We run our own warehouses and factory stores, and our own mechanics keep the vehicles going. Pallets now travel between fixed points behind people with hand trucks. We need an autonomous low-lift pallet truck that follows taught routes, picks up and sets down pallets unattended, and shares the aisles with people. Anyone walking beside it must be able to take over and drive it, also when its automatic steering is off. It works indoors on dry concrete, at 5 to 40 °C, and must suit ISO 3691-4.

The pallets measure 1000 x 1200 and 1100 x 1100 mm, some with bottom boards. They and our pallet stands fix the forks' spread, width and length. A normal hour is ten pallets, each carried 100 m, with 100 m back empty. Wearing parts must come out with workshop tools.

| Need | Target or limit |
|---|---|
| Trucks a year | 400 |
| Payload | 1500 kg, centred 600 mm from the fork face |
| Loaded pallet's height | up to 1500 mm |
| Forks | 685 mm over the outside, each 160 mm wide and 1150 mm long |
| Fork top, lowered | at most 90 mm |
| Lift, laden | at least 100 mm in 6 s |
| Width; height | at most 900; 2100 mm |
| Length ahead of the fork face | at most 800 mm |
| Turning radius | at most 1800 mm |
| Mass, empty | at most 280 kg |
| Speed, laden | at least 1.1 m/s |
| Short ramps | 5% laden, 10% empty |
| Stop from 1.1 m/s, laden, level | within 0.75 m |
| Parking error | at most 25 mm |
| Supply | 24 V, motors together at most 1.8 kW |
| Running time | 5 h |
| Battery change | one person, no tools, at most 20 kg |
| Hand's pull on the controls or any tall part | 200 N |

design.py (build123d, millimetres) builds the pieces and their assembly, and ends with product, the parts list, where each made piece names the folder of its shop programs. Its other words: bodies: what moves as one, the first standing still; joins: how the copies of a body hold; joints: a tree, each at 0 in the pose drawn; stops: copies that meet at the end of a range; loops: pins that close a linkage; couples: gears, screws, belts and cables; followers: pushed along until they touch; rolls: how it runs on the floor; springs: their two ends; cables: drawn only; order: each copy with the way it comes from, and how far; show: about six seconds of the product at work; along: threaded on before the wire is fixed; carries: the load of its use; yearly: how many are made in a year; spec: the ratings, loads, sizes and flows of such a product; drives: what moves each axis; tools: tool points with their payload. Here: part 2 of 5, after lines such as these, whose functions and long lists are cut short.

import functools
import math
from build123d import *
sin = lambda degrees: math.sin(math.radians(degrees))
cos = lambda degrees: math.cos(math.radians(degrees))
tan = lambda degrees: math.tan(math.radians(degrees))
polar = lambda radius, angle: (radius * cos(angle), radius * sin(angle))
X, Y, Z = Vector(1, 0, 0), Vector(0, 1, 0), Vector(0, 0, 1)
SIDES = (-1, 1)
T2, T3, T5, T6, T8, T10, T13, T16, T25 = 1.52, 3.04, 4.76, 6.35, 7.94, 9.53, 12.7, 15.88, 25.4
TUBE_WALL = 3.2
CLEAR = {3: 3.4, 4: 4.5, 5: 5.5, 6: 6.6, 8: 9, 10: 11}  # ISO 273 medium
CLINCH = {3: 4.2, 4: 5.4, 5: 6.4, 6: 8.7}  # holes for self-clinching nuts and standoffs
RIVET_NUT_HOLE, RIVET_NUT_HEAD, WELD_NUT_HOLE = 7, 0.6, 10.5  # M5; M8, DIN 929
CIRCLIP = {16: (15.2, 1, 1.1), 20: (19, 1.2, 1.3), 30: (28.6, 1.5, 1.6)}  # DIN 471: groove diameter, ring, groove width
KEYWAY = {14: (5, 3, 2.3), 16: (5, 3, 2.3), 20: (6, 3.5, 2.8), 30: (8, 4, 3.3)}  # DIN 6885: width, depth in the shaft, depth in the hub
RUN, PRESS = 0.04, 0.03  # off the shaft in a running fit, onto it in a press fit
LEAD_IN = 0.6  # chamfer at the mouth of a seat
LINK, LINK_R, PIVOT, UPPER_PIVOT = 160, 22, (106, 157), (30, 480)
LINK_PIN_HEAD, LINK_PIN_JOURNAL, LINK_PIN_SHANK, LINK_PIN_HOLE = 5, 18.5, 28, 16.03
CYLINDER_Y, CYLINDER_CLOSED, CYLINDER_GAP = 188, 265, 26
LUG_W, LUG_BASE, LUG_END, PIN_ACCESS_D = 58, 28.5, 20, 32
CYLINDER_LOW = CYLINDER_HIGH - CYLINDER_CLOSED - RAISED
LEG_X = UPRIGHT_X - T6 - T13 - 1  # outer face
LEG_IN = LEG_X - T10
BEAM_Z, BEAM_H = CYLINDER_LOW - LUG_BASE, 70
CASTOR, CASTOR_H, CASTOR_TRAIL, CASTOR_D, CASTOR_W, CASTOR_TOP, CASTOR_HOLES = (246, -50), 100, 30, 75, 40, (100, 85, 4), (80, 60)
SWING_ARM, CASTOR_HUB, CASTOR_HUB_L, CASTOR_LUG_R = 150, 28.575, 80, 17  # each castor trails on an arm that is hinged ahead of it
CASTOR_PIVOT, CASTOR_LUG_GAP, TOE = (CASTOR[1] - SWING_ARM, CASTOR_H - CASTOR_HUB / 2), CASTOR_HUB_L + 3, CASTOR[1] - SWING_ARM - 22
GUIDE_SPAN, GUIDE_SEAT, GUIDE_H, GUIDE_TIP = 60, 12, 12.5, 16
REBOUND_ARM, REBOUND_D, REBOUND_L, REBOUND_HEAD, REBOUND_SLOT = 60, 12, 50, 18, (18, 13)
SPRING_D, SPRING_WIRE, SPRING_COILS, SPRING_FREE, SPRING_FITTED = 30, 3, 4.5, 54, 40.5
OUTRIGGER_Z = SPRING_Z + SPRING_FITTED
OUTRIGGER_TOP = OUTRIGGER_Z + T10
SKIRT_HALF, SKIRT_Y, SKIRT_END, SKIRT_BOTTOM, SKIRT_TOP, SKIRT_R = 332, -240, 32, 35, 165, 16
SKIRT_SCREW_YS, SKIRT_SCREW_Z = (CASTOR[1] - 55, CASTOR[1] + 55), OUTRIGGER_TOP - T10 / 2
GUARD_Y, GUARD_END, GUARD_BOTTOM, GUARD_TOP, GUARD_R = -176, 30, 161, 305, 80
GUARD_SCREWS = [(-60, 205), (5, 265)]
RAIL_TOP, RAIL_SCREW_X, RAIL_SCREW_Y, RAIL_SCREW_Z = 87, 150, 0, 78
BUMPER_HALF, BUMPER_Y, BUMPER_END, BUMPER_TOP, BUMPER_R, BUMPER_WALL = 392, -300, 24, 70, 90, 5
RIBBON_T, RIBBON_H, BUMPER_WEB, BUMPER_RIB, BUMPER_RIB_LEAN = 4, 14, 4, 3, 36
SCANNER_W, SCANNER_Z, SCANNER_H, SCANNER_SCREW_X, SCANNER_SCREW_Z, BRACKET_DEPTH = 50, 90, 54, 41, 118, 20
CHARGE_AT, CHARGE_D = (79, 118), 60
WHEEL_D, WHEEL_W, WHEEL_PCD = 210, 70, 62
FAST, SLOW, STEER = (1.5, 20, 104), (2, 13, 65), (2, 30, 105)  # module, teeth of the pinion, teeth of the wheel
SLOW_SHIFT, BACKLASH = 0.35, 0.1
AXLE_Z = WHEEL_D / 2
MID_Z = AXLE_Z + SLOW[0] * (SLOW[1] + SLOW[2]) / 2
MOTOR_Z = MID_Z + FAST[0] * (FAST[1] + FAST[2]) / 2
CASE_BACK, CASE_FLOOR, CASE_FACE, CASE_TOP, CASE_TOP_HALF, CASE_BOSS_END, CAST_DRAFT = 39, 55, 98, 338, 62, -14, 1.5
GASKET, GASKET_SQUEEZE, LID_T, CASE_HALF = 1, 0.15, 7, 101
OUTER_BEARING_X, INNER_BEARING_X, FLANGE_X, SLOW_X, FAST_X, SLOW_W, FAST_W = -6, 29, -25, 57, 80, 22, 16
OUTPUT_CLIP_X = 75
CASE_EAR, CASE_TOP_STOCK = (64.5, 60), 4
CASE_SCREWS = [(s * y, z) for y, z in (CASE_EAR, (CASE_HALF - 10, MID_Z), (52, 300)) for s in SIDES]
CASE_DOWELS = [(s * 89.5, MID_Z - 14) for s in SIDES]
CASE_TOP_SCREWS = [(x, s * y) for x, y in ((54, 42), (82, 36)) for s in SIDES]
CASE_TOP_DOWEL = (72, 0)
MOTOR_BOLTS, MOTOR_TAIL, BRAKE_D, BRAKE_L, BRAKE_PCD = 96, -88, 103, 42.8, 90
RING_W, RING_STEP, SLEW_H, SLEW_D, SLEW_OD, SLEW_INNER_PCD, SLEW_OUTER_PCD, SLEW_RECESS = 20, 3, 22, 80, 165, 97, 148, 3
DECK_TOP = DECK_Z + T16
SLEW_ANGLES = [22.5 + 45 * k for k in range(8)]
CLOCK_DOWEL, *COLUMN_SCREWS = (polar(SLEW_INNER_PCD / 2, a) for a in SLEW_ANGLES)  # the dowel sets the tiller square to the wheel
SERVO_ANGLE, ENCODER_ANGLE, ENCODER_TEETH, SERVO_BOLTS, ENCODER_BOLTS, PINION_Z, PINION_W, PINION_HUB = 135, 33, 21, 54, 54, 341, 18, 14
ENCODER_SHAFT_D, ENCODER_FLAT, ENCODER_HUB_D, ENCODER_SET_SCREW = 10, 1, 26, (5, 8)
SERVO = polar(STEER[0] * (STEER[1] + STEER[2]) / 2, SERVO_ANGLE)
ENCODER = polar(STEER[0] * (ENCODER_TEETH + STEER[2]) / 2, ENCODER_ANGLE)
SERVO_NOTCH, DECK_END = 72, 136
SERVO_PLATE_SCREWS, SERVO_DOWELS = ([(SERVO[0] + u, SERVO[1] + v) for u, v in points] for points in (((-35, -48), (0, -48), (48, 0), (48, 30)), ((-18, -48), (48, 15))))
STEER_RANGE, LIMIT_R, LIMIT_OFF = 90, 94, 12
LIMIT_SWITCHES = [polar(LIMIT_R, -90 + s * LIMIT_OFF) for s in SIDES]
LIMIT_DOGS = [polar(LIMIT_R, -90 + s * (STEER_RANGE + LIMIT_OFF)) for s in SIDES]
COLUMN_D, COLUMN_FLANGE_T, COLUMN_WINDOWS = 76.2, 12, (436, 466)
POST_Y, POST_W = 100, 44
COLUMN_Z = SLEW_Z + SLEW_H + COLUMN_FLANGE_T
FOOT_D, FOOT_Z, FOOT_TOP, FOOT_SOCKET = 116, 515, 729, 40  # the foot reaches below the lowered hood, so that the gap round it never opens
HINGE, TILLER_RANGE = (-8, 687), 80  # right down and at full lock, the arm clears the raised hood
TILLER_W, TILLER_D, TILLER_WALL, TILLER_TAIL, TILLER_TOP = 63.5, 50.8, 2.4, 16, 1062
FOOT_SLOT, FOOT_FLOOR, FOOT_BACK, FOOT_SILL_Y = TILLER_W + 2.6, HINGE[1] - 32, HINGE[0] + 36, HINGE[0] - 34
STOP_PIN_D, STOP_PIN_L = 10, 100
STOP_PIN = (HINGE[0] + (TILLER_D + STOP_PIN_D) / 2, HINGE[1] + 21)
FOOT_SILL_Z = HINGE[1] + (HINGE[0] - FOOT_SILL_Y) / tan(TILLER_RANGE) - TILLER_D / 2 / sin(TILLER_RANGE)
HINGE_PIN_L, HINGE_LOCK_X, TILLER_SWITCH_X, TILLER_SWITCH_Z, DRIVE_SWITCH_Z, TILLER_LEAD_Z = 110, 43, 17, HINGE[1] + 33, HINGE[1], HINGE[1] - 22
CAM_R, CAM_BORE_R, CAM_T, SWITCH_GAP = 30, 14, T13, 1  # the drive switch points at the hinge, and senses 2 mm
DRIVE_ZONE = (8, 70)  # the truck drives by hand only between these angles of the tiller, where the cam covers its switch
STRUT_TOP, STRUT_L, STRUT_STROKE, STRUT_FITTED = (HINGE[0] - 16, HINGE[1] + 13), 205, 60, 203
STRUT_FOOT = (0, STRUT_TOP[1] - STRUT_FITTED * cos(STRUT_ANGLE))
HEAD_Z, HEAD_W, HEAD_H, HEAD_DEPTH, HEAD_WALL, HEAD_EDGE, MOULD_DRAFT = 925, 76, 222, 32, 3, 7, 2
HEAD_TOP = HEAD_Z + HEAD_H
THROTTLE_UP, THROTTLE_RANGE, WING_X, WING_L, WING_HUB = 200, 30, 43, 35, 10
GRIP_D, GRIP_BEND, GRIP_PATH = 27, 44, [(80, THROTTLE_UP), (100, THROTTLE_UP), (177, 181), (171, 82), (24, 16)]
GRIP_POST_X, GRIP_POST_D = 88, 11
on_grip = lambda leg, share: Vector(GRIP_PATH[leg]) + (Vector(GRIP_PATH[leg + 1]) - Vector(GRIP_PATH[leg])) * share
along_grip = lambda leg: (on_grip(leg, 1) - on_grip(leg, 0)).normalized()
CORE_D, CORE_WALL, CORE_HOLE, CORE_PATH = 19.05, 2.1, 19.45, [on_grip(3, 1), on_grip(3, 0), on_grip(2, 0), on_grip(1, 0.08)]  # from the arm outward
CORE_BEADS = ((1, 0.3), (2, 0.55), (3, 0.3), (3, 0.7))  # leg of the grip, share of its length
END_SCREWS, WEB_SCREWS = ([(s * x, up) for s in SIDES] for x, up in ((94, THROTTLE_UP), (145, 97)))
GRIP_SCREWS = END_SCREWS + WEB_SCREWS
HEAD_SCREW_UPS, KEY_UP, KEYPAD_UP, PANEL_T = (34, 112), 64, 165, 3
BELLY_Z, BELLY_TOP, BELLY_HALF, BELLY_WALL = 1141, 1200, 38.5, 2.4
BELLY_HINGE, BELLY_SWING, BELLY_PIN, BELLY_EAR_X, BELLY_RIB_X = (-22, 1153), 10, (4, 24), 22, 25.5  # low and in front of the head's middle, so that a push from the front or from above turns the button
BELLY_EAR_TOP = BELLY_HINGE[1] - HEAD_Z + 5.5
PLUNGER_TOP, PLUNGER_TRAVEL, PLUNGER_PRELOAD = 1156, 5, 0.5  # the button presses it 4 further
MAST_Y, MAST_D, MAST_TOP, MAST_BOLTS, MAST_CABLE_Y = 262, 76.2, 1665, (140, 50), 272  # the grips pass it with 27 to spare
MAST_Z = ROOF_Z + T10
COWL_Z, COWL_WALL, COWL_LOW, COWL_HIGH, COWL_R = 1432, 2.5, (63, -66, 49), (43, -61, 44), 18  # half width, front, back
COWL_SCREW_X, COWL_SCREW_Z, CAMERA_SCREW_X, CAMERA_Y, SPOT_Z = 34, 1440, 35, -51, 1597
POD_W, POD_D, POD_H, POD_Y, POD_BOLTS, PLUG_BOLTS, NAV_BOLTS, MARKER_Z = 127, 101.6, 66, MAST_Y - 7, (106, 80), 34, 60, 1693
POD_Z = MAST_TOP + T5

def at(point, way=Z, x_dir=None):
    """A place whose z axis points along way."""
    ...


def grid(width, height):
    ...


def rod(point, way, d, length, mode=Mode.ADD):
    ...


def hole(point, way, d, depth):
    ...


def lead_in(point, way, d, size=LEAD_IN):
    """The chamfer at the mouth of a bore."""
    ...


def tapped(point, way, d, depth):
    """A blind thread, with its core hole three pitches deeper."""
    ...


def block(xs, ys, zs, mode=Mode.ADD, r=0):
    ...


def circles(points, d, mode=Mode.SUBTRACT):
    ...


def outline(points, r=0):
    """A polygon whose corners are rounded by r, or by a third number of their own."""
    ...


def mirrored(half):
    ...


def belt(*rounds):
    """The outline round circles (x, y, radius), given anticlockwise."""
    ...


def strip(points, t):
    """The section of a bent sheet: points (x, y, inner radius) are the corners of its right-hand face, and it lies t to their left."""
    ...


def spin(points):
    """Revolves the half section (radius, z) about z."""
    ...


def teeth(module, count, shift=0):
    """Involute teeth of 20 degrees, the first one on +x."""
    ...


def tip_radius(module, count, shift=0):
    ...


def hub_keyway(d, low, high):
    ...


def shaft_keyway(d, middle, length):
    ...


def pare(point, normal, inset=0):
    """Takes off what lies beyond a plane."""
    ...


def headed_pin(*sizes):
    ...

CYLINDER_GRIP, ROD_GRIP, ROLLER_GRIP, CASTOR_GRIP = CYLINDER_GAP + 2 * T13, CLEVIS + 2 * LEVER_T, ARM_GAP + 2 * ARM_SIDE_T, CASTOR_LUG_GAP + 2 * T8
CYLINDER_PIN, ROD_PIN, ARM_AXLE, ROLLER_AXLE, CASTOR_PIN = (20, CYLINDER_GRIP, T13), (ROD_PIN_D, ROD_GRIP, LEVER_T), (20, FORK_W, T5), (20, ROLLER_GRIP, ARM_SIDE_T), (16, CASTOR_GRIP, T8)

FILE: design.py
# Drive carrier
def make_carrier_leg():
    """Reamer, press ram and drift reach the cylinder's lower lugs through the round hole between the cross beams"""
    with BuildPart() as leg:
        with BuildSketch():
            rear = CYLINDER_Y + LUG_W / 2 + T8 + 4
            add(outline([(TOE, 120, 8), (PIVOT[0] + 26, 120, 24), (PIVOT[0] + 34, 215, 20), (rear, BEAM_Z - 4, 4), (rear, BEAM_Z + BEAM_H + 6, 6), (140, DECK_TOP + 8, 8), (UPPER_PIVOT[0] + 44, DECK_TOP + 8, 12),
                         (UPPER_PIVOT[0] + 22, UPPER_PIVOT[1] + 24, 20), (UPPER_PIVOT[0] - 22, UPPER_PIVOT[1] + 24, 20), (-20, DECK_TOP + 8, 12), (-50, DECK_TOP + 8, 8), (-84, 230, 30), (-84, OUTRIGGER_TOP + 0.5), (TOE, OUTRIGGER_TOP, 4)]))
            add(outline([(30, 205), (85, 215), (105, 300), (85, 345), (30, 345)], 16), mode=Mode.SUBTRACT)
            circles([PIVOT, UPPER_PIVOT], LINK_PIN_HOLE)
            circles([(CYLINDER_Y, CYLINDER_LOW)], PIN_ACCESS_D)
            circles(GUARD_SCREWS, 6)
        extrude(amount=T10)
    return leg.part


SERVO_PILOT, ENCODER_PILOT, DECK_BORE = 50, 20, 132


def make_carrier_deck():
    """Holds the steering bearing in a recess on its underside and the encoder on top; the servo reaches down through its notch"""
    with BuildPart() as deck:
        with BuildSketch():
            add(outline(mirrored([(LEG_IN, DECK_END), (LEG_IN, -44), (48, -112, 30)])))
            Circle(DECK_BORE / 2, mode=Mode.SUBTRACT)
            with Locations((SERVO[0], SERVO[1] + SERVO_NOTCH / 2)):
                RectangleRounded(SERVO_NOTCH, 2 * SERVO_NOTCH, 8, mode=Mode.SUBTRACT)
            circles([polar(SLEW_OUTER_PCD / 2, a) for a in SLEW_ANGLES] + SERVO_PLATE_SCREWS, CLEAR[6])
            circles(SERVO_DOWELS, 6)
            circles([ENCODER], ENCODER_PILOT)
            circles([(ENCODER[0], ENCODER[1] + s * ENCODER_BOLTS / 2) for s in SIDES], 4)
            circles(LIMIT_SWITCHES, 8)
            circles([(0, -LIMIT_R)], 12)
        extrude(amount=T16)
        hole((0, 0, 0), Z, SLEW_OD + 0.1, SLEW_RECESS)
        lead_in((0, 0, 0), Z, SLEW_OD + 0.1)
        lead_in((*ENCODER, T16), -Z, ENCODER_PILOT)
    return deck.part


def make_servo_plate():
    """Hangs under the deck, so that the pinion's teeth lie 21 from the gearbox"""
    x, y = SERVO
    with BuildPart() as plate:
        with BuildSketch():
            add(outline([(x - 46, y - 59), (x + 59, y - 59), (x + 59, y + 40), (x - 46, y + 40)], 5))
            Circle(SLEW_OD / 2 + 1.5, mode=Mode.SUBTRACT)
            circles([SERVO], SERVO_PILOT)
            circles([(x + u, y + v) for u, v in grid(SERVO_BOLTS, SERVO_BOLTS)], 5)
            circles(SERVO_PLATE_SCREWS + SERVO_DOWELS, 6)
        extrude(amount=T8)
        lead_in((x, y, T8), -Z, SERVO_PILOT)
    return plate.part


def make_cable_post():
    """Holds the fixed ends of the loops that wind round the column"""
    with BuildPart() as post:
        with BuildSketch():
            add(outline(mirrored([(POST_W / 2, 0), (POST_W / 2, COLUMN_WINDOWS[1] + POST_W / 2 - DECK_TOP, 12)])))
            circles([(0, z - DECK_TOP) for z in COLUMN_WINDOWS], 25)
        extrude(amount=T5)
    return post.part


def make_cross_beam():
    with BuildPart() as beam:
        extrude(outline(mirrored([(LEG_IN, 0), (LEG_IN, BEAM_H)])), T8)
    return beam.part


GUIDE_HOLES, REBOUND_Y = [(s * GUIDE_SPAN / 2, 0) for s in SIDES], REBOUND_ARM - SWING_ARM  # from the castor's swivel


def make_outrigger():
    """Carries the swing arm's lugs, the upper spring guides and the skirt"""
    inner, outer, front = LEG_X - CASTOR[0], SKIRT_HALF - T3 - 0.2 - CASTOR[0], TOE - CASTOR[1]
    with BuildPart() as plate:
        with BuildSketch():
            add(outline([(inner, front), (CASTOR_GRIP / 2 + 8, front, 6), (outer, -82, 20), (outer, 82, 6), (inner + 40, 82, 10), (inner, 72)]))
            circles(GUIDE_HOLES, GUIDE_SEAT)
            circles([(0, REBOUND_Y)], 10)
        extrude(amount=T10)
        for y in SKIRT_SCREW_YS:
            tapped((outer, y - CASTOR[1], T10 / 2), -X, 6, 14)
    return plate.part


def make_castor_lug():
    top = OUTRIGGER_Z - CASTOR_PIVOT[1]
    with BuildPart() as lug:
        with BuildSketch():
            add(outline([(-CASTOR_LUG_R, -CASTOR_LUG_R, CASTOR_LUG_R - 1), (CASTOR_LUG_R - 3, -CASTOR_LUG_R, CASTOR_LUG_R), (45, top), (-CASTOR_LUG_R, top)]))
            circles([(0, 0)], CASTOR_PIN[0])
        extrude(amount=T8)
    return lug.part


def make_castor_plate():
    """The swing arm; the shoulder screw passes its slot freely, and takes only the springs' preload"""
    neck = CASTOR_HUB_L / 2 - 8
    with BuildPart() as plate:
        with BuildSketch():
            add(outline(mirrored([(neck, -SWING_ARM - 8, 3), (neck, 40 - SWING_ARM, 20), (52, -44, 20), (52, 44, 8)])))
            circles(grid(*CASTOR_HOLES), 8)
            circles(GUIDE_HOLES, GUIDE_SEAT)
            with Locations((0, REBOUND_Y + 1)):
                SlotOverall(*REBOUND_SLOT, rotation=90, mode=Mode.SUBTRACT)
        extrude(amount=T8)
    return plate.part


def make_castor_hub():
    """Welded under the swing arm's front end"""
    half = CASTOR_HUB / 2
    with BuildPart() as hub:
        block((-half, half), (-half, half), (0, CASTOR_HUB_L))
        hole((0, 0, 0), Z, 18, CASTOR_HUB_L)
        for z, way in ((0, Z), (CASTOR_HUB_L, -Z)):
            lead_in((0, 0, z), way, 18)
    return hub.part


def make_castor_pin():
    return headed_pin(*CASTOR_PIN)


def guide_section():
    """Its shank is pressed into the plate, whose face lies on z = 0."""
    seat, base, low = (GUIDE_SEAT + PRESS) / 2, SPRING_D / 2 - SPRING_WIRE - 0.5, -7
    return [(0, low), (seat - LEAD_IN, low), (seat, low + LEAD_IN), (seat, 0), (base, 0), (base, 2), (GUIDE_TIP / 2, GUIDE_H), (0, GUIDE_H)]


def make_spring_guide():
    """Centres one end of a spring; the two in each spring meet before it is solid"""
    with BuildPart() as guide:
        spin(guide_section())
    return guide.part


def make_castor_spring():
    with BuildPart() as spring:
        rod((0, 0, 0), Z, SPRING_D, SPRING_FITTED)
        hole((0, 0, 0), Z, SPRING_D - 2 * SPRING_WIRE, SPRING_FITTED)
    return spring.part


def horseshoe(half, front, end, r):
    """The outer face of a sheet that wraps the truck's front."""
    return [(-half, end), (-half, front, r), (half, front, r), (half, end)]


def make_drive_guard():
    with BuildPart() as guard:
        extrude(Plane.XY.offset(GUARD_BOTTOM) * strip(horseshoe(LEG_X + T3, GUARD_Y, GUARD_END, GUARD_R - T3), T3), GUARD_TOP - GUARD_BOTTOM)
        for s in SIDES:
            for y, z in GUARD_SCREWS:
                hole((s * LEG_X, y, z), s * X, 7, T3)
    return guard.part


def rail_holes(d, half, front):
    for s in SIDES:
        hole((s * RAIL_SCREW_X, front, RAIL_SCREW_Z), Y, d, T3)
        hole((s * half, RAIL_SCREW_Y, RAIL_SCREW_Z), -s * X, d, T3)


CHARGE_THREAD, BUMPER_LEAD = 24, (-150, 46)


def make_skirt():
    with BuildPart() as skirt:
        extrude(Plane.XY.offset(SKIRT_BOTTOM) * strip(horseshoe(SKIRT_HALF, SKIRT_Y, SKIRT_END, SKIRT_R), T3), SKIRT_TOP - T3 - SKIRT_BOTTOM)
        rail_holes(CLINCH[6], SKIRT_HALF, SKIRT_Y)
        with BuildSketch(Plane.XZ.offset(-SKIRT_Y)):
            with Locations((0, SCANNER_Z + SCANNER_H / 2)):
                RectangleRounded(SCANNER_W + 4, SCANNER_H + 4, 2)
            circles([(s * SCANNER_SCREW_X, SCANNER_SCREW_Z) for s in SIDES], CLEAR[5], Mode.ADD)
            circles([CHARGE_AT], CHARGE_THREAD + 0.4, Mode.ADD)
            circles([BUMPER_LEAD], 8, Mode.ADD)
        extrude(amount=-T3, mode=Mode.SUBTRACT)
        for s in SIDES:
            for y in SKIRT_SCREW_YS:
                hole((s * SKIRT_HALF, y, SKIRT_SCREW_Z), -s * X, 7, T3)
    return skirt.part


def make_skirt_top():
    gap = LEG_X + T3 + 2
    with BuildPart() as top:
        extrude(outline(mirrored([(SKIRT_HALF, SKIRT_Y, SKIRT_R + T3), (SKIRT_HALF, SKIRT_END, 3), (gap, SKIRT_END, 3), (gap, GUARD_Y - 2, GUARD_R + 2)])), T3)
    return top.part


def make_bumper_rail():
    with BuildPart() as rail:
        extrude(Plane.XY.offset(SKIRT_BOTTOM) * strip(horseshoe(SKIRT_HALF + T3, SKIRT_Y - T3, BUMPER_END, SKIRT_R + T3 - 1), T3), RAIL_TOP - SKIRT_BOTTOM)
        rail_holes(7, SKIRT_HALF + T3, SKIRT_Y - T3)
        hole((BUMPER_LEAD[0], SKIRT_Y, BUMPER_LEAD[1]), -Y, 9, T3)
    return rail.part


def bumper_body(inset, bottom):
    """The bumper as one solid, inset from its outer face."""
    with BuildPart() as body:
        plan = [(BUMPER_HALF - inset, BUMPER_Y + inset, BUMPER_R - inset), (BUMPER_HALF - inset, BUMPER_END - inset, 30 - inset), (SKIRT_HALF + T3 + inset, BUMPER_END - inset),
                (SKIRT_HALF + T3 + inset, SKIRT_Y - T3 - inset, SKIRT_R + 2 * T3 - 1 + inset)]
        extrude(Plane.XY.offset(bottom) * outline(mirrored(plan)), BUMPER_TOP - inset - bottom)
        outer = lambda p: abs(p.X) > SKIRT_HALF + 12 + inset or p.Y < BUMPER_Y + inset + 1
        fillet([e for e in body.faces().sort_by(Axis.Z)[-1].edges() if outer(e.position_at(0.5))], 20 - inset)
    return body.part


def bumper_ribs():
    """Where each rib leaves the web and where it meets the back wall, on the right half."""
    web, wall, lean = BUMPER_WALL + RIBBON_T + BUMPER_WEB - 1, T3 + BUMPER_WALL - 1, BUMPER_RIB_LEAN
    corner = Vector(BUMPER_HALF - BUMPER_R, BUMPER_Y + BUMPER_R) + Vector(*polar(BUMPER_R - web, -60))
    return [*[((x, BUMPER_Y + web), (x + lean, SKIRT_Y - wall)) for x in (20, 95, 170, 255)], ((corner.X, corner.Y), (SKIRT_HALF + wall, SKIRT_Y + 24)),
            *[((BUMPER_HALF - web, y), (SKIRT_HALF + wall, y + lean)) for y in (-200, -125, -50)]]


def make_bumper():
    """A rubber shell, open below. The first 2 mm of a touch pinch the ribbon switch between its face and a web."""
    inset = BUMPER_WALL + RIBBON_T
    with BuildPart() as room:
        add(bumper_body(BUMPER_WALL, SKIRT_BOTTOM - 1))
        with BuildSketch(Plane.XY.offset(SKIRT_BOTTOM - 1)):
            add(strip(horseshoe(BUMPER_HALF - inset, BUMPER_Y + inset, BUMPER_END - 36, BUMPER_R - inset - BUMPER_WEB), BUMPER_WEB))
            for a, b in bumper_ribs():
                for s in SIDES:
                    with Locations(Location((s * (a[0] + b[0]) / 2, (a[1] + b[1]) / 2), math.degrees(math.atan2(b[1] - a[1], s * (b[0] - a[0]))))):
                        Rectangle(math.dist(a, b) + 1, BUMPER_RIB)
        extrude(amount=BUMPER_TOP, mode=Mode.SUBTRACT)
    with BuildPart() as bumper:
        add(bumper_body(0, SKIRT_BOTTOM))
        add(room.part, mode=Mode.SUBTRACT)
        block((BUMPER_LEAD[0] - 4, BUMPER_LEAD[0] + 4), (BUMPER_Y + inset - 1, SKIRT_Y), (SKIRT_BOTTOM, BUMPER_LEAD[1] + 4), Mode.SUBTRACT)  # the switch's lead
    return bumper.part


SCANNER_BOLTS, SCANNER_BOLT_Z = 30, SCANNER_Z + 20


def make_scanner_bracket():
    half, ear = SCANNER_W / 2 + 3, SCANNER_SCREW_X + 11
    with BuildPart() as bracket:
        path = [(-ear, 0), (-half, 0, 3.2), (-half, BRACKET_DEPTH, 3.2), (half, BRACKET_DEPTH, 3.2), (half, 0, 3.2), (ear, 0)]
        extrude(Plane.XY.offset(SCANNER_Z + 10) * strip(path, T3), 34)
        for s in SIDES:
            hole((s * SCANNER_SCREW_X, 0, SCANNER_SCREW_Z), Y, CLINCH[5], T3)
            hole((s * SCANNER_BOLTS / 2, BRACKET_DEPTH, SCANNER_BOLT_Z), Y, CLEAR[4], T3)
    return bracket.part


# Traction gear; in these pieces x points down, y along the truck and z across it, from the wheel's middle
MID, PINION, TOP = AXLE_Z - MID_Z, AXLE_Z - MOTOR_Z, AXLE_Z - CASE_TOP
in_case = lambda point: (AXLE_Z - point[1], point[0])
MOTOR_PILOT, WHEEL_SEAT, MID_SEAT = 50, 61.98, 34.98  # H7, N7, N7


def case_outline(inset=0, rise=0):
    r = 14
    side = [(*in_case(CASE_EAR), 10), (MID, 0, CASE_HALF), (TOP + r - rise, CASE_TOP_HALF - r, r)]
    return belt(*[(x, y, radius - inset) for x, y, radius in [(0, 0, 77), *side, *[(x, -y, radius) for x, y, radius in reversed(side)]]])


def case_room(inset=0):
    return belt((0, 0, 71 - inset), (MID, 0, 84 - inset), (PINION, 0, 29 - inset), (MID, 0, 84 - inset))


def gear_room(top):
    with BuildPart() as room:
        loft([Plane.XY.offset(z) * case_room((CASE_FACE - z) * tan(CAST_DRAFT)) for z in (top, CASE_FLOOR)], ruled=True)
        fillet(room.edges().group_by(Axis.Z)[0], 2)
    return room.part


def gear_case_body(stock=0):
    """Parted at the joint face; stock lies on the joint face, the motor's pad and the end of the boss."""
    slope = tan(CAST_DRAFT)
    with BuildPart() as case:
        loft([Plane.XY.offset(z) * case_outline((CASE_FACE - z) * slope, CASE_TOP_STOCK) for z in (CASE_FACE + stock, CASE_BACK + 2)], ruled=True)
        end = CASE_BOSS_END - stock
        spin([(0, end), (39 - stock * slope, end), (40.5, CASE_BACK - 3), (45, CASE_BACK + 2), (0, CASE_BACK + 2)])
        block((PINION - 57, PINION + 57), (-57, 57), (CASE_BACK - stock, CASE_BACK + 2), r=12)
        with Locations((MID, 0, CASE_BACK + 2)):
            Cone(26, 23, 3.5, rotation=(180, 0, 0), align=(Align.CENTER, Align.CENTER, Align.MIN))
    return case.part


def make_gear_case():
    with BuildPart() as case:
        add(gear_case_body())
        add(gear_room(CASE_FACE + 1), mode=Mode.SUBTRACT)
        pare((TOP, 0, 0), -X)
        hole((0, 0, CASE_BOSS_END), Z, 54, CASE_FLOOR - CASE_BOSS_END)
        hole((0, 0, CASE_BOSS_END), Z, WHEEL_SEAT, OUTER_BEARING_X + 16 - CASE_BOSS_END)  # 6206 and the lip seal
        hole((0, 0, CASE_FLOOR), -Z, WHEEL_SEAT, CASE_FLOOR - INNER_BEARING_X)  # 6206
        hole((MID, 0, CASE_FLOOR), -Z, MID_SEAT, 11)  # 6202
        hole((MID, 0, CASE_FLOOR), -Z, 26, 12)
        hole((PINION, 0, CASE_BACK), Z, MOTOR_PILOT, CASE_FLOOR - CASE_BACK)
        for point, way, d in (((0, 0, CASE_BOSS_END), Z, WHEEL_SEAT), ((0, 0, CASE_FLOOR), -Z, WHEEL_SEAT), ((MID, 0, CASE_FLOOR), -Z, MID_SEAT), ((PINION, 0, CASE_BACK), Z, MOTOR_PILOT)):
            lead_in(point, way, d)
        for u, v in grid(MOTOR_BOLTS, MOTOR_BOLTS):
            tapped((PINION + u, v, CASE_BACK), Z, 8, 10)
        for point in CASE_SCREWS:
            tapped((*in_case(point), CASE_FACE), -Z, 6, 14)
        for point in CASE_DOWELS:
            hole((*in_case(point), CASE_FACE), -Z, 6, CASE_FACE - CASE_BACK)
        for x, y in CASE_TOP_SCREWS:
            tapped((TOP, y, x), X, 8, 18)
        hole((TOP, CASE_TOP_DOWEL[1], CASE_TOP_DOWEL[0]), X, 8, 12)
    return case.part


LID_BOSS, LID_EDGE = 17, TOP + 3.4


def gear_lid_casting(stock=0):
    """The joint face lies on z = 0."""
    with BuildPart() as lid:
        loft([Plane.XY.offset(-stock) * case_outline(3 - stock * tan(2)), Plane.XY.offset(LID_T) * case_outline(3 + LID_T * tan(2))], ruled=True)
        with Locations((MID, 0, LID_T)):
            Cone(28, 25, LID_BOSS - LID_T, align=(Align.CENTER, Align.CENTER, Align.MIN))
        for angle, length in ((0, 140), (50, 84), (-50, 84), (130, 84), (-130, 84), (180, 135)):  # ribs
            with BuildSketch(Plane((MID, 0, LID_T), x_dir=(*polar(1, angle + 90), 0), z_dir=(*polar(1, angle), 0))):
                Trapezoid(8, 5, 76, align=(Align.CENTER, Align.MIN))
            extrude(amount=length)
    return lid.part


def make_gear_lid():
    with BuildPart() as lid:
        add(gear_lid_casting())
        pare((LID_EDGE, 0, 0), -X)
        hole((MID, 0, 0), Z, MID_SEAT, 11)  # 6202
        hole((MID, 0, 0), Z, 26, 12)
        lead_in((MID, 0, 0), Z, MID_SEAT)
        for points, d in ((CASE_SCREWS, CLEAR[6]), (CASE_DOWELS, 6)):
            for point in points:
                hole((*in_case(point), 0), Z, d, LID_T)
    return lid.part


def make_gasket():
    with BuildPart() as gasket:
        with BuildSketch():
            add(case_outline(1))
            add(case_room(), mode=Mode.SUBTRACT)
            circles([in_case(p) for p in CASE_SCREWS + CASE_DOWELS], CLEAR[6])
        extrude(amount=GASKET)
    return gasket.part


OUTPUT_KEY = ((INNER_BEARING_X + 16 + OUTPUT_CLIP_X) / 2, 28)


def wheel_shaft_section():
    groove, _, width = CIRCLIP[30]
    end, r = SLOW_X + SLOW_W, 15.005  # k5
    return [(0, FLANGE_X - 6), (19.2, FLANGE_X - 6), (19.98, FLANGE_X - 5.2), (19.98, FLANGE_X), (39.5, FLANGE_X), (40, FLANGE_X + 0.5), (40, FLANGE_X + 9), (20, FLANGE_X + 9),
            (20, OUTER_BEARING_X - 0.8), (19.5, OUTER_BEARING_X), (r, OUTER_BEARING_X), (r, OUTPUT_CLIP_X), (groove / 2, OUTPUT_CLIP_X), (groove / 2, OUTPUT_CLIP_X + width), (r, OUTPUT_CLIP_X + width),
            (r, end - 0.8), (r - 0.8, end), (0, end)]


def make_wheel_shaft():
    with BuildPart() as shaft:
        spin(wheel_shaft_section())
        for k in range(5):
            hole((*polar(WHEEL_PCD / 2, 72 * k), FLANGE_X), Z, 8, 9)
        shaft_keyway(30, *OUTPUT_KEY)
    return shaft.part


def output_gear_section(stock=0):
    hub, tip, end, r = INNER_BEARING_X + 16, tip_radius(SLOW[0], SLOW[2], -SLOW_SHIFT), SLOW_X + SLOW_W, 15.01 - stock
    return [(r + stock + 0.6, hub), (20, hub), (22, hub + 2), (22, SLOW_X), (tip, SLOW_X), (tip, end), (23, end), (23, OUTPUT_CLIP_X), (r, OUTPUT_CLIP_X), (r, hub + 0.6 + stock)]


def make_output_gear():
    with BuildPart() as gear:
        extrude(teeth(SLOW[0], SLOW[2], -SLOW_SHIFT), 100)
        revolve(Plane.XZ * outline([(r + 1 if r > 60 else r, z) for r, z in output_gear_section()]), Axis.Z, mode=Mode.INTERSECT)
        hub_keyway(30, 0, 100)
    return gear.part


LID_X = CASE_FACE + GASKET * (1 - GASKET_SQUEEZE)
MID_KEY = (FAST_X + FAST_W / 2 + 0.5, 14)


def pinion_shaft_section(stock=0):
    tip, journal, seat, start, end = tip_radius(SLOW[0], SLOW[1], SLOW_SHIFT), 7.505 + stock, 10 + PRESS / 2 + stock, CASE_FLOOR - 11, LID_X + 10.8
    edge = 0.6 + stock
    return [(0, start), (journal - edge, start), (journal, start + edge), (journal, CASE_FLOOR), (10, CASE_FLOOR), (10, SLOW_X - 0.5), (tip, SLOW_X - 0.5), (tip, FAST_X), (seat, FAST_X),
            (seat, LID_X - 0.2 - edge), (seat - edge, LID_X - 0.2), (journal, LID_X - 0.2), (journal, end - edge), (journal - edge, end), (0, end)]


def make_pinion_shaft():
    with BuildPart() as shaft:
        extrude(teeth(SLOW[0], SLOW[1], SLOW_SHIFT), 120)
        revolve(Plane.XZ * outline([(r + 1 if r > 15 else r, z) for r, z in pinion_shaft_section()]), Axis.Z, mode=Mode.INTERSECT)
        shaft_keyway(20, *MID_KEY)
    return shaft.part


def disc_section(tip, bore, width, hub_d=0, hub_l=0, stock=0):
    """A plain gear blank, with or without a hub on top."""
    r, top = bore / 2, width + hub_l
    hub = [(hub_d / 2, width), (hub_d / 2, top - 0.6), (hub_d / 2 - 0.6, top)] if hub_l else []
    return [(r + 0.6, 0), (tip, 0), (tip, width), *hub, (r + 0.6, top), (r - stock, top - 0.6 - stock), (r - stock, 0.6 + stock)]


def spur_gear(module, count, *blank):
    with BuildPart() as gear:
        extrude(teeth(module, count), 60)
        revolve(Plane.XZ * outline(disc_section(tip_radius(module, count) + 1, *blank)), Axis.Z, mode=Mode.INTERSECT)
    return gear.part


MID_GEAR, MOTOR_PINION, STEER_PINION, ENCODER_GEAR = (20, FAST_W), (14 - PRESS, FAST_W), (16, PINION_W, 34, PINION_HUB), (ENCODER_SHAFT_D, PINION_W, ENCODER_HUB_D, PINION_HUB)


def make_mid_gear():
    with BuildPart() as gear:
        add(spur_gear(FAST[0], FAST[2], *MID_GEAR))
        hub_keyway(20, 0, FAST_W)
    return gear.part


def make_motor_pinion():
    with BuildPart() as gear:
        add(spur_gear(FAST[0], FAST[1], *MOTOR_PINION))
        hub_keyway(14, 0, FAST_W)
    return gear.part


# Steering
def make_steering_pinion():
    with BuildPart() as gear:
        add(spur_gear(STEER[0], STEER[1], *STEER_PINION))
        hub_keyway(STEER_PINION[0], 0, PINION_W + PINION_HUB)
        hole((-STEER_PINION[2] / 2, 0, PINION_W + PINION_HUB / 2), X, 6, 11)
    return gear.part


def make_encoder_gear():
    with BuildPart() as gear:
        add(spur_gear(STEER[0], ENCODER_TEETH, *ENCODER_GEAR))
        hole((-ENCODER_HUB_D / 2, 0, PINION_W + PINION_HUB / 2), X, ENCODER_SET_SCREW[0], 10)
    return gear.part


def ring_section(tip):
    step, r = RING_W + RING_STEP, (SLEW_D - RUN) / 2
    return [(31, 0), (tip, 0), (tip, RING_W), (57, RING_W), (57, step), (r, step), (r, step + 3.4), (r - 0.6, step + 4), (31, step + 4), (30, step + 3), (30, 1)]


def make_ring_gear():
    """Joins the gear case to the steering bearing; the motor's leads pass through it."""
    with BuildPart() as gear:
        extrude(teeth(STEER[0], STEER[2]), 60)
        revolve(Plane.XZ * outline(ring_section(tip_radius(STEER[0], STEER[2]) + 1)), Axis.Z, mode=Mode.INTERSECT)
        with Locations(*[(*p, RING_W) for p in CASE_TOP_SCREWS]):
            CounterBoreHole(CLEAR[8] / 2, 7.5, 9)
        hole((*CASE_TOP_DOWEL, 0), Z, 8, RING_W)
        for point in COLUMN_SCREWS:
            hole((*point, 0), Z, 6, RING_W + RING_STEP)
        hole((*CLOCK_DOWEL, 0), Z, 5, RING_W + RING_STEP)
        for point in LIMIT_DOGS:
            hole((*point, 0), Z, 8, RING_W)
    return gear.part


def flange_section():
    r, inner = (SLEW_D - RUN) / 2, COLUMN_D / 2 - T6
    return [(inner + 1, -4), (r - 0.6, -4), (r, -3.4), (r, 0), (57, 0), (57, COLUMN_FLANGE_T - 0.6), (56.4, COLUMN_FLANGE_T), (inner, COLUMN_FLANGE_T), (inner, -3)]


def make_column_flange():
    with BuildPart() as flange:
        spin(flange_section())
        for point in COLUMN_SCREWS:
            hole((*point, 0), Z, CLEAR[6], COLUMN_FLANGE_T)
        hole((*CLOCK_DOWEL, 0), Z, 5.1, COLUMN_FLANGE_T)
    return flange.part


COLUMN_L, FOOT_SCREW_Z = FOOT_Z + FOOT_SOCKET - COLUMN_Z, FOOT_Z + 14


def make_column():
    """The leads leave by two windows in front; through the one behind, the gas spring's eye is set on its pin."""
    with BuildPart() as column:
        rod((0, 0, 0), Z, COLUMN_D, COLUMN_L)
        hole((0, 0, 0), Z, COLUMN_D - 2 * T6, COLUMN_L)
        for z in COLUMN_WINDOWS:
            hole((0, -COLUMN_D / 2, z - COLUMN_Z), Y, 25, 15)
        hole((0, COLUMN_D / 2, STRUT_FOOT[1] - COLUMN_Z), -Y, 25, 15)
        hole((-COLUMN_D / 2, STRUT_FOOT[0], STRUT_FOOT[1] - COLUMN_Z), X, 8, COLUMN_D)
        for s in SIDES:
            hole((s * COLUMN_D / 2, 0, FOOT_SCREW_Z - COLUMN_Z), -s * X, 8, 9)
    return column.part


# Tiller
FOOT_SECTION = [(COLUMN_D / 2 + 0.9, 0), (FOOT_D / 2 - 2, 0), (FOOT_D / 2, 2), (FOOT_D / 2, FOOT_TOP - FOOT_Z, 24), (0, FOOT_TOP - FOOT_Z), (0, FOOT_FLOOR - FOOT_Z + 2), (34, FOOT_FLOOR - FOOT_Z + 2),
                (34, FOOT_SOCKET), (COLUMN_D / 2 + 0.1, FOOT_SOCKET), (COLUMN_D / 2 + 0.1, 0.8)]
FOOT_CORNER = 8.5

def make_tiller_foot():
    """A domed knuckle on the column; the sill at its front stops the lowered tiller, and a dowel across its slot the raised one."""
    half, top = FOOT_SLOT / 2, FOOT_TOP - FOOT_Z
    with BuildPart() as foot:
        spin(FOOT_SECTION)
        block((-half, half), (FOOT_SILL_Y, FOOT_BACK), (FOOT_FLOOR - FOOT_Z, top), Mode.SUBTRACT, FOOT_CORNER)
        block((-half, half), (-FOOT_D, 0), (FOOT_SILL_Z - FOOT_Z, top), Mode.SUBTRACT)
        hole((-FOOT_D / 2, HINGE[0], HINGE[1] - FOOT_Z), X, 16, FOOT_D)
        hole((HINGE_LOCK_X, -FOOT_D / 2, HINGE[1] - FOOT_Z), Y, 4, FOOT_D)
        hole((-FOOT_D / 2, STOP_PIN[0], STOP_PIN[1] - FOOT_Z), X, STOP_PIN_D, FOOT_D)
        for s, z, d in ((-1, TILLER_SWITCH_Z, 8), (1, DRIVE_SWITCH_Z, 8), (-1, TILLER_LEAD_Z, 9)):  # two switches, and the way for their leads
            hole((s * TILLER_SWITCH_X, FOOT_D / 2, z - FOOT_Z), -Y, d, FOOT_D / 2 - FOOT_BACK + 4)
        for s in SIDES:
            hole((s * FOOT_D / 2, 0, FOOT_SCREW_Z - FOOT_Z), -s * X, CLEAR[8], 22)
            hole((s * FOOT_D / 2, 0, FOOT_SCREW_Z - FOOT_Z), -s * X, 15, 10)
    return foot.part


def hinge_pin_section():
    r, end = (16 - RUN) / 2, HINGE_PIN_L / 2
    return [(0, -end), (r - 1, -end), (r, 1 - end), (r, end - 1), (r - 1, end), (0, end)]


def make_hinge_pin():
    with BuildPart() as pin:
        spin(hinge_pin_section())
        hole((-8, 0, HINGE_LOCK_X), X, 4, 16)
    return pin.part


TILLER_NOTCH, CAM_SLOT, TILLER_CORNER = (20, 26, 7), (CAM_T + 0.3, -0.5, 3.5), 4.5  # a notch's width, upper end and corner
core_root = lambda s: (Vector(s * CORE_PATH[0].X, 0, HEAD_Z - HINGE[1] + CORE_PATH[0].Y), -Vector(s * along_grip(3).X, 0, along_grip(3).Y))  # in the arm: the place, and the way out


def make_tiller_arm():
    """The hinge lies along x at the origin; the notch in front clears the gas spring, the one behind takes the cam, and the grips' cores stand in the slanted holes."""
    with BuildPart() as arm:
        with BuildSketch(Plane.XY.offset(-TILLER_TAIL)):
            RectangleRounded(TILLER_W, TILLER_D, TILLER_CORNER)
            RectangleRounded(TILLER_W - 2 * TILLER_WALL, TILLER_D - 2 * TILLER_WALL, TILLER_CORNER - TILLER_WALL, mode=Mode.SUBTRACT)
        extrude(amount=TILLER_TOP - HINGE[1] + TILLER_TAIL)
        hole((-TILLER_W / 2, 0, 0), X, 18, TILLER_W)
        hole((-TILLER_W / 2, STRUT_TOP[0] - HINGE[0], STRUT_TOP[1] - HINGE[1]), X, 8, TILLER_W)
        for s, x, (width, end, corner) in ((1, 0, TILLER_NOTCH), (-1, TILLER_SWITCH_X, CAM_SLOT)):
            with BuildSketch(Plane.XZ.offset(s * TILLER_D / 2)):
                with Locations((x, end - 30)):
                    RectangleRounded(width, 60, corner)
            extrude(amount=-s * TILLER_WALL, mode=Mode.SUBTRACT)
        for s in SIDES:
            hole(*core_root(s), CORE_HOLE, 20)
            for up in HEAD_SCREW_UPS:
                hole((0, s * TILLER_D / 2, HEAD_Z + up - HINGE[1]), -s * Y, RIVET_NUT_HOLE, TILLER_WALL)
        hole((0, -TILLER_D / 2, HEAD_Z + KEY_UP - HINGE[1]), Y, 18, TILLER_WALL)
    return arm.part


def make_tiller_cam():
    """A sector about the hinge, welded into the arm's notch; its rim passes the drive switch"""
    with BuildPart() as cam:
        with BuildSketch():
            add(outline([(0, 0), *[polar(2 * CAM_R, -angle) for angle in DRIVE_ZONE]]))
            Circle(CAM_R, mode=Mode.INTERSECT)
            Circle(CAM_BORE_R, mode=Mode.SUBTRACT)
        extrude(amount=CAM_T)
    return cam.part


def make_grip_core():
    """A steel tube, welded into the arm, that carries a hand's load on the loop: 400 N at the top bend it with 190 MPa"""
    with BuildPart() as core:
        with BuildLine():
            FilletPolyline(CORE_PATH, radius=GRIP_BEND)
        with BuildSketch(Plane(CORE_PATH[0], x_dir=Z, z_dir=-along_grip(3))):
            Circle(CORE_D / 2)
            Circle(CORE_D / 2 - CORE_WALL, mode=Mode.SUBTRACT)
        sweep()
    return core.part


@functools.cache
def head_body(inset, below=0):
    """Half of the tiller's head as one solid, inset from its outer face: y points up from its lower end, and z out from the parting."""
    with BuildPart() as housing:
        with BuildSketch(Plane.XY.offset(-below)):
            grow = below * tan(MOULD_DRAFT) - inset
            with Locations((0, HEAD_H / 2)):
                RectangleRounded(HEAD_W + 2 * grow, HEAD_H + 2 * grow, 11 + grow)
        extrude(amount=HEAD_DEPTH - inset + below, taper=MOULD_DRAFT)
        fillet(housing.edges().group_by(Axis.Z)[-1], HEAD_EDGE - inset)
    with BuildPart() as grip:
        with BuildLine() as path:
            FilletPolyline((GRIP_PATH[0][0] + inset, GRIP_PATH[0][1]), *GRIP_PATH[1:], radius=GRIP_BEND)
        with BuildSketch(Plane(path.line @ 0, x_dir=Y, z_dir=X)):
            Circle(GRIP_D / 2 - inset)
        sweep()
        pare((0, 0, -below), -Z)
    with BuildPart() as head:
        add(housing.part)
        add(grip.part)
        add(mirror(grip.part, Plane.YZ, mode=Mode.PRIVATE))
    return head.part


def head_openings(below=0):
    """What passes between the two shells: the arm, the throttle's shaft and the belly switch."""
    with BuildPart() as ways:
        block((-TILLER_W / 2 - 0.3, TILLER_W / 2 + 0.3), (-1, 10), (-below, TILLER_D / 2 + 0.3))
        rod((-WING_X, THROTTLE_UP, 0), X, 8.3, 2 * WING_X)
        rod((0, HEAD_H - 6, 0), Y, 16.2, 7)
    return ways.part


@functools.cache
def head_shell():
    with BuildPart() as shell:
        add(head_body(0))
        for s in SIDES:  # webs in the loops, and the posts that carry the loops' ends
            extrude(outline([(s * 34, 22), (s * 150, 76), (s * 168, 100), (s * 34, 128)]), 2.5)
            with BuildSketch(Plane((s * GRIP_POST_X, THROTTLE_UP, 0), x_dir=X, z_dir=-Y)):
                Circle(GRIP_POST_D / 2)
                Rectangle(GRIP_POST_D, GRIP_POST_D, align=(Align.CENTER, Align.MAX), mode=Mode.SUBTRACT)
            extrude(amount=THROTTLE_UP - 100)
        add(head_body(HEAD_WALL, 1), mode=Mode.SUBTRACT)
        for points, radii in ((END_SCREWS, (4.6, 5)), (WEB_SCREWS, (5.6, 5.3))):
            with Locations(*points):
                Cone(*radii, GRIP_D / 2 - 1.6, align=(Align.CENTER, Align.CENTER, Align.MIN))
        with BuildPart(mode=Mode.PRIVATE) as beads:  # they close on the steel core
            with Locations(*[at(on_grip(leg, share), along_grip(leg), Z) for leg, share in CORE_BEADS]):
                Torus(CORE_D / 2 + 1.65, 1.6)
            pare((0, 0, 0), -Z)
        add([beads.part, mirror(beads.part, Plane.YZ, mode=Mode.PRIVATE)])
        for up in HEAD_SCREW_UPS:  # pads that bear on the arm's rivet nuts
            with Locations((0, up, seat := TILLER_D / 2 + RIVET_NUT_HEAD)):
                Cone(5.4, 5.6, HEAD_DEPTH - 1 - seat, align=(Align.CENTER, Align.CENTER, Align.MIN))
            hole((0, up, 0), Z, CLEAR[5], HEAD_DEPTH)
        add(head_openings(1), mode=Mode.SUBTRACT)
    return shell.part


def front_moulding():
    """Two ears on its top carry the belly button."""
    low, high = HEAD_H - HEAD_WALL + 0.2, BELLY_EAR_TOP
    with BuildPart() as ears:
        with BuildSketch():
            with Locations(*[(s * BELLY_EAR_X, (low + high) / 2) for s in SIDES]):
                Rectangle(4.6, high - low)
        extrude(amount=5 - BELLY_HINGE[0], taper=1)
        fillet(ears.edges().group_by(Axis.Z)[-1].group_by(Axis.Y)[-1], 4.5)
    with BuildPart() as shell:
        add([head_shell(), ears.part])
        for point in GRIP_SCREWS:
            hole((*point, 0), Z, 2.9, 10.5)
        hole((0, KEY_UP, TILLER_D / 2), Z, 16.4, HEAD_DEPTH)
        hole((0, KEYPAD_UP - 12, TILLER_D / 2), Z, 8, HEAD_DEPTH)
    return shell.part


def make_front_shell():
    with BuildPart() as shell:
        add(front_moulding())
        hole((-HEAD_W / 2, BELLY_HINGE[1] - HEAD_Z, -BELLY_HINGE[0]), X, BELLY_PIN[0] + 0.2, HEAD_W)
    return shell.part


def make_rear_shell():
    with BuildPart() as shell:
        add(head_shell())
        for point in GRIP_SCREWS:
            hole((*point, 0), Z, 3.8, 4)
            with Locations((*point, 3.5)):
                Cone(3.5, 3.8, 11, align=(Align.CENTER, Align.CENTER, Align.MIN), mode=Mode.SUBTRACT)
    return shell.part


def make_head_panel():
    with BuildPart() as panel:
        with BuildSketch():
            add(outline(mirrored([(29, 203, 5), (29, 19, 22)])))
            circles([(0, up) for up in HEAD_SCREW_UPS], CLEAR[5])
            circles([(0, KEY_UP)], 16.4)
            circles([(0, KEYPAD_UP - 12)], 8)
        extrude(amount=PANEL_T)
    return panel.part


def belly_body(inset, below=0):
    with BuildPart() as crown:
        with BuildSketch(Plane.YZ):
            grow = below * tan(3) - inset
            half, top = BELLY_HALF, BELLY_TOP - BELLY_Z
            add(outline(mirrored([(half + grow, -below), (half - inset - (top - inset) * tan(3), top - inset, 28 - inset)])))
        extrude(amount=60, both=True)
        for s in SIDES:
            pare((s * (HEAD_W / 2 + 4), 0, 0), (s * cos(3), 0, sin(3)), inset)
        fillet([e for e in crown.edges() if abs(e.center().X) > 20 and e.center().Z > 1], 8 - inset)
    return crown.part


def belly_moulding():
    """Two ribs hold the hinge pins and stop the swing: at rest their heels lie on the front shell's edge, and pressed their lower edges lie on the rear shell. A crossed post works the switch."""
    pivot, top, edge = Vector(BELLY_HINGE), BELLY_TOP - BELLY_Z, HEAD_DEPTH - HEAD_EDGE
    at_rest = lambda y: tuple(pivot + (Vector(y, HEAD_TOP - y * tan(MOULD_DRAFT)) - pivot).rotate(Axis.Z, BELLY_SWING))[:2]
    heel, tail = at_rest(-edge - 2), at_rest(50)
    with BuildPart() as ribs:
        loft([Plane.XY.offset(z) * Pos(BELLY_RIB_X, 0) * outline(mirrored([(t / 2, -50), (t / 2, 50)])) for z, t in ((0, 2.1), (top, 3.2))])
        with BuildSketch(Plane.YZ.shift_origin((0, 0, -BELLY_Z))):
            add(outline([(-50, BELLY_Z + 1), (heel[0], BELLY_Z + 1), heel, tail, (tail[0], BELLY_TOP), (-50, BELLY_TOP)]))
            circles([(-edge, HEAD_TOP - edge * tan(MOULD_DRAFT) - HEAD_EDGE / cos(MOULD_DRAFT))], 2 * HEAD_EDGE)
        extrude(amount=HEAD_W, mode=Mode.INTERSECT)
        mirror(about=Plane.YZ)
        for tip, root in (((10, 2), (20, 2.8)), ((2, 2), (2.8, 20))):
            for z, size in ((PLUNGER_TOP - BELLY_Z, tip), (top, root)):
                with BuildSketch(Plane.XY.offset(z)):
                    Rectangle(*size)
            loft()
        add(belly_body(BELLY_WALL / 2), mode=Mode.INTERSECT)
    with BuildPart() as button:
        add(belly_body(0))
        add(belly_body(BELLY_WALL, 1), mode=Mode.SUBTRACT)
        add(ribs.part)
    return button.part


def make_belly_button():
    with BuildPart() as button:
        add(belly_moulding())
        hole((-HEAD_W, BELLY_HINGE[0], BELLY_HINGE[1] - BELLY_Z), X, BELLY_PIN[0], 2 * HEAD_W)
    return button.part


SHAFT_SQUARE = 5.5


def wing_body(inset, below=0):
    """A thumb wing: open toward the head at z = 0, its paddle along y."""
    ends = [(-below, -below * tan(MOULD_DRAFT)), (WING_L - inset, (WING_L - inset) * tan(MOULD_DRAFT))]
    with BuildPart() as body:
        loft([Plane.XY.offset(z) * belt((0, 0, 19 - inset - less), (0, 26, 8 - inset - less), (0, 0, 19 - inset - less), (0, -26, 8 - inset - less)) for z, less in ends], ruled=True)
        fillet(body.edges().group_by(Axis.Z)[-1], 4.5 - inset)
    return body.part


def make_throttle_wing():
    with BuildPart() as wing:
        add(wing_body(0))
        add(wing_body(2.4, 1), mode=Mode.SUBTRACT)
        with Locations((0, 0, WING_L - WING_HUB)):
            Cone(6.2, 6.5, WING_HUB - 1, align=(Align.CENTER, Align.CENTER, Align.MIN))
        for z, side in ((WING_L - WING_HUB, SHAFT_SQUARE + 0.12), (WING_L, SHAFT_SQUARE - 0.08)):  # wedges on the square of the throttle's shaft
            with BuildSketch(Plane.XY.offset(z)):
                Rectangle(side, side)
        loft(mode=Mode.SUBTRACT)
    return wing.part


# Mast
MAST_CABLE_HOLES = (SPOT_Z, COWL_Z - 24)


def make_mast():
    with BuildPart() as mast:
        rod((0, 0, 0), Z, MAST_D, MAST_TOP - MAST_Z)
        hole((0, 0, 0), Z, MAST_D - 2 * TUBE_WALL, MAST_TOP - MAST_Z)
        for z in MAST_CABLE_HOLES:
            hole((0, -MAST_D / 2, z - MAST_Z), Y, 16, 8)
    return mast.part


def make_mast_flange():
    with BuildPart() as flange:
        with BuildSketch():
            RectangleRounded(184, 86, 12)
            circles(grid(*MAST_BOLTS), CLEAR[10])
            Circle(MAST_D / 2 - TUBE_WALL - 0.5, mode=Mode.SUBTRACT)
        extrude(amount=T10)
    return flange.part


def make_mast_gusset():
    with BuildPart() as gusset:
        extrude(outline([(0, 8), (8, 0), (50, 0), (50, 8), (8, 95), (0, 95)]), T5)
    return gusset.part


def make_mast_plug():
    with BuildPart() as plug:
        with BuildSketch():
            Circle(MAST_D / 2 - TUBE_WALL - 0.2)
            circles(grid(PLUG_BOLTS, PLUG_BOLTS), 6)
            circles([(0, 0)], 25)
        extrude(amount=T8)
    return plug.part


def cowl_section(size, inset=0):
    half, front, back = size
    return outline(mirrored([(half - inset, front + inset), (half - inset, back - inset)]), COWL_R - inset)


COWL_H = MAST_TOP - 0.5 - COWL_Z
cowl_size = lambda z: [a + (b - a) * z / COWL_H for a, b in zip(COWL_LOW, COWL_HIGH)]
COWL_LEAN = math.degrees(math.atan((COWL_HIGH[1] - COWL_LOW[1]) / COWL_H))
COWL_SEAT = cowl_size(T13)


def make_cowl_base():
    with BuildPart() as base:
        with BuildSketch():
            add(cowl_section(COWL_SEAT, COWL_WALL + 0.1))
            Circle(MAST_D / 2 + 0.2, mode=Mode.SUBTRACT)
            circles([(s * CAMERA_SCREW_X, CAMERA_Y) for s in SIDES], CLEAR[4])
        extrude(amount=T13)
        for s in SIDES:
            tapped((s * COWL_SCREW_X, COWL_SEAT[2] - COWL_WALL - 0.1, COWL_SCREW_Z - COWL_Z), -Y, 4, 10)
    return base.part


def cowl_body(inset, below=0):
    with BuildPart() as body:
        loft([Plane.XY.offset(z) * cowl_section(cowl_size(z), inset) for z in (-below, COWL_H - inset)], ruled=True)
    return body.part


SPOT_AT, SPOT_WAY = (0, cowl_size(SPOT_Z - COWL_Z)[1], SPOT_Z - COWL_Z), Vector(0, -cos(COWL_LEAN), sin(COWL_LEAN))
COWL_BACK = cowl_size(COWL_SCREW_Z - COWL_Z)[2]


def cowl_moulding():
    with BuildPart() as cowl:
        add(cowl_body(0))
        add(cowl_body(COWL_WALL, 1), mode=Mode.SUBTRACT)
        hole((0, 0, COWL_H), -Z, MAST_D + 0.8, COWL_WALL)
    return cowl.part


def make_cowl():
    with BuildPart() as cowl:
        add(cowl_moulding())
        hole(Vector(SPOT_AT) + SPOT_WAY, -SPOT_WAY, 22.5, 6)
        for s in SIDES:
            hole((s * COWL_SCREW_X, COWL_BACK + 1, COWL_SCREW_Z - COWL_Z), -Y, CLEAR[4], 5)
    return cowl.part


POD_CORNER = 9


def make_pod_floor():
    with BuildPart() as floor:
        with BuildSketch():
            RectangleRounded(POD_W, POD_D, POD_CORNER)
            circles(grid(*POD_BOLTS), 5)
            circles([(u, v + MAST_Y - POD_Y) for u, v in grid(PLUG_BOLTS, PLUG_BOLTS)], CLEAR[6])
            circles([(0, MAST_Y - POD_Y)], 24)
        extrude(amount=T5)
    return floor.part


LIGHT_BAR_UP = 8


def make_pod_wall():
    with BuildPart() as wall:
        with BuildSketch():
            RectangleRounded(POD_W, POD_D, POD_CORNER)
            RectangleRounded(POD_W - 2 * TUBE_WALL, POD_D - 2 * TUBE_WALL, POD_CORNER - TUBE_WALL, mode=Mode.SUBTRACT)
        extrude(amount=POD_H)
        for s in SIDES:
            hole((s * POD_W / 2, 0, MARKER_Z - POD_Z), -s * X, 12, TUBE_WALL)
        hole((0, -POD_D / 2, LIGHT_BAR_UP), Y, 7, TUBE_WALL)
    return wall.part


def make_pod_lid():
    with BuildPart() as lid:
        with BuildSketch():
            RectangleRounded(POD_W, POD_D, POD_CORNER)
            circles(grid(*POD_BOLTS) + grid(NAV_BOLTS, NAV_BOLTS), CLEAR[5])
            circles([(0, 0)], 24)
        extrude(amount=T5)
    return lid.part


# Bought parts, to their catalogue sizes
HEADS = {"ISO4762": {3: (5.5, 3, 2.5), 4: (7, 4, 3), 5: (8.5, 5, 4), 6: (10, 6, 5), 8: (13, 8, 6), 10: (16, 10, 8), 12: (18, 12, 10)},
         "ISO7380": {4: (7.6, 2.2, 2.5), 5: (9.5, 2.75, 3), 6: (10.5, 3.3, 4), 8: (14, 4.4, 5)}}  # diameter, height, key


def hexagon(z, flats, height, mode=Mode.ADD):
    with BuildSketch(Plane.XY.offset(z), mode=Mode.PRIVATE) as flat:
        RegularPolygon(flats / 2, 6, major_radius=False)
    extrude(flat.sketch, height, mode=mode)


@functools.cache
def screw(kind, d, length):
    big, high, key = HEADS[kind][d]
    crown = [(big / 2, high * 0.9), (big / 2 - high * 0.1, high)] if kind == "ISO4762" else [(big / 2, high * 0.15), (big * 0.43, high * 0.62), (key * 0.62, high)]
    with BuildPart() as part:
        spin([(0, -length), (d / 2 - 0.6, -length), (d / 2, 0.6 - length), (d / 2, 0), (big / 2, 0), *crown, (0, high)])
        hexagon(high * 0.45, key, high, Mode.SUBTRACT)
    return part.part


def set_screw(d, length):
    with BuildPart() as part:
        spin([(0, -length), (d / 2 - 0.6, -length), (d / 2, 0.6 - length), (d / 2, 0), (0, 0)])
        hexagon(-0.52 * d, d / 2, d, Mode.SUBTRACT)
    return part.part


def tapping_screw(d, length):
    with BuildPart() as part:
        spin([(0, -length), (0.1 * d, -length), (d / 2, 0.8 * d - length), (d / 2, 0), (0.94 * d, 0), (0.94 * d, 0.48 * d), (0.64 * d, 0.83 * d), (0, 0.83 * d)])
        for half in ((0.45 * d, 0.4), (0.4, 0.45 * d)):
            block((-half[0], half[0]), (-half[1], half[1]), (0.4 * d, d), Mode.SUBTRACT)
    return part.part


def nut(d, flats, height, collar=0):
    with BuildPart() as part:
        hexagon(0, flats, height)
        if collar:
            rod((0, 0, height), Z, 0.94 * flats, collar)
        hole((0, 0, 0), Z, d, height + collar)
    return part.part


def sheet_nut(bore, shank, depth, body, height):
    """Its body stands on the sheet, at z = 0, and its shank lies in the hole."""
    with BuildPart() as part:
        spin([(bore / 2, -depth), (shank / 2, -depth), (shank / 2, 0), (body / 2, 0), (body / 2, height), (bore / 2, height)])
    return part.part


def clinch_nut(d):
    return sheet_nut(d, CLINCH[d], 0.9, *{4: (7.9, 2), 5: (8.7, 2), 6: (11, 4)}[d])


def make_rivet_nut():
    """As sold; setting folds its neck behind the wall"""
    with BuildPart() as part:
        add(sheet_nut(5, RIVET_NUT_HOLE - 0.1, 11.9, 7.9, RIVET_NUT_HEAD))
        hole((0, 0, RIVET_NUT_HEAD), -Z, 5.6, 7)
    return part.part


def make_weld_nut():
    with BuildPart() as part:
        add(nut(8, 14, 6.5))
        spin([(4, -0.9), (WELD_NUT_HOLE / 2 - 0.05, -0.9), (WELD_NUT_HOLE / 2 - 0.05, 0), (4, 0)])
    return part.part


def ring(bore, outside, length):
    with BuildPart() as part:
        rod((0, 0, 0), Z, outside, length)
        hole((0, 0, 0), Z, bore, length)
    return part.part


def dowel(d, length):
    with BuildPart() as part:
        rod((0, 0, 0), Z, d, length)
        chamfer(part.edges().filter_by(GeomType.CIRCLE), 0.1 * d)
    return part.part


def flanged_bush(bore, outside, length, flange, t=1):
    with BuildPart() as part:
        spin([(bore / 2, t - length), (outside / 2, t - length), (outside / 2, 0), (flange / 2, 0), (flange / 2, t), (bore / 2, t)])
    return part.part


def circlip(d):
    (groove, t, _), (lug, width, eye_d, gap) = CIRCLIP[d], {16: (3.7, 2.2, 1.7, 2.9), 20: (4, 2.6, 2, 3.6), 30: (5, 3.5, 2, 4.2)}[d]
    r, x = groove / 2, gap / 2 + eye_d
    with BuildPart() as part:
        with BuildSketch() as flat:
            with Locations((0, 0.2 * width)):
                Circle(r + 0.8 * width)
            with Locations((-x, -0.6 * r), (x, -0.6 * r)):
                Rectangle(2 * eye_d, r + lug, align=(Align.CENTER, Align.MAX))
            Circle(r + lug, mode=Mode.INTERSECT)
            Circle(r, mode=Mode.SUBTRACT)
            Rectangle(gap, r + 2 * lug, align=(Align.CENTER, Align.MAX), mode=Mode.SUBTRACT)
            fillet(flat.vertices(), 0.15 * width)
            circles([(s * x, -math.sqrt((r + lug - eye_d) ** 2 - x**2)) for s in SIDES], eye_d)
        extrude(amount=t)
    return part.part


def key(d, length):
    """Lies in the keyway of a shaft along z, on its +x side."""
    width, depth, _ = KEYWAY[d]
    with BuildPart() as part:
        with BuildSketch(Plane((d / 2 - depth, 0, 0), x_dir=Z, z_dir=X)):
            SlotOverall(length, width)
        extrude(amount=min(width, 7))
    return part.part


def inner_ring(d, outside, width):
    return ring(d, d + 0.32 * (outside - d), width)


def outer_ring(d, outside, width):
    low, high = d / 2 + 0.16 * (outside - d) + 0.05, outside / 2 - 0.13 * (outside - d)
    with BuildPart() as part:
        spin([(low, 0.3), (high, 0.3), (high, 0), (outside / 2, 0), (outside / 2, width), (high, width), (high, width - 0.3), (low, width - 0.3)])
    return part.part
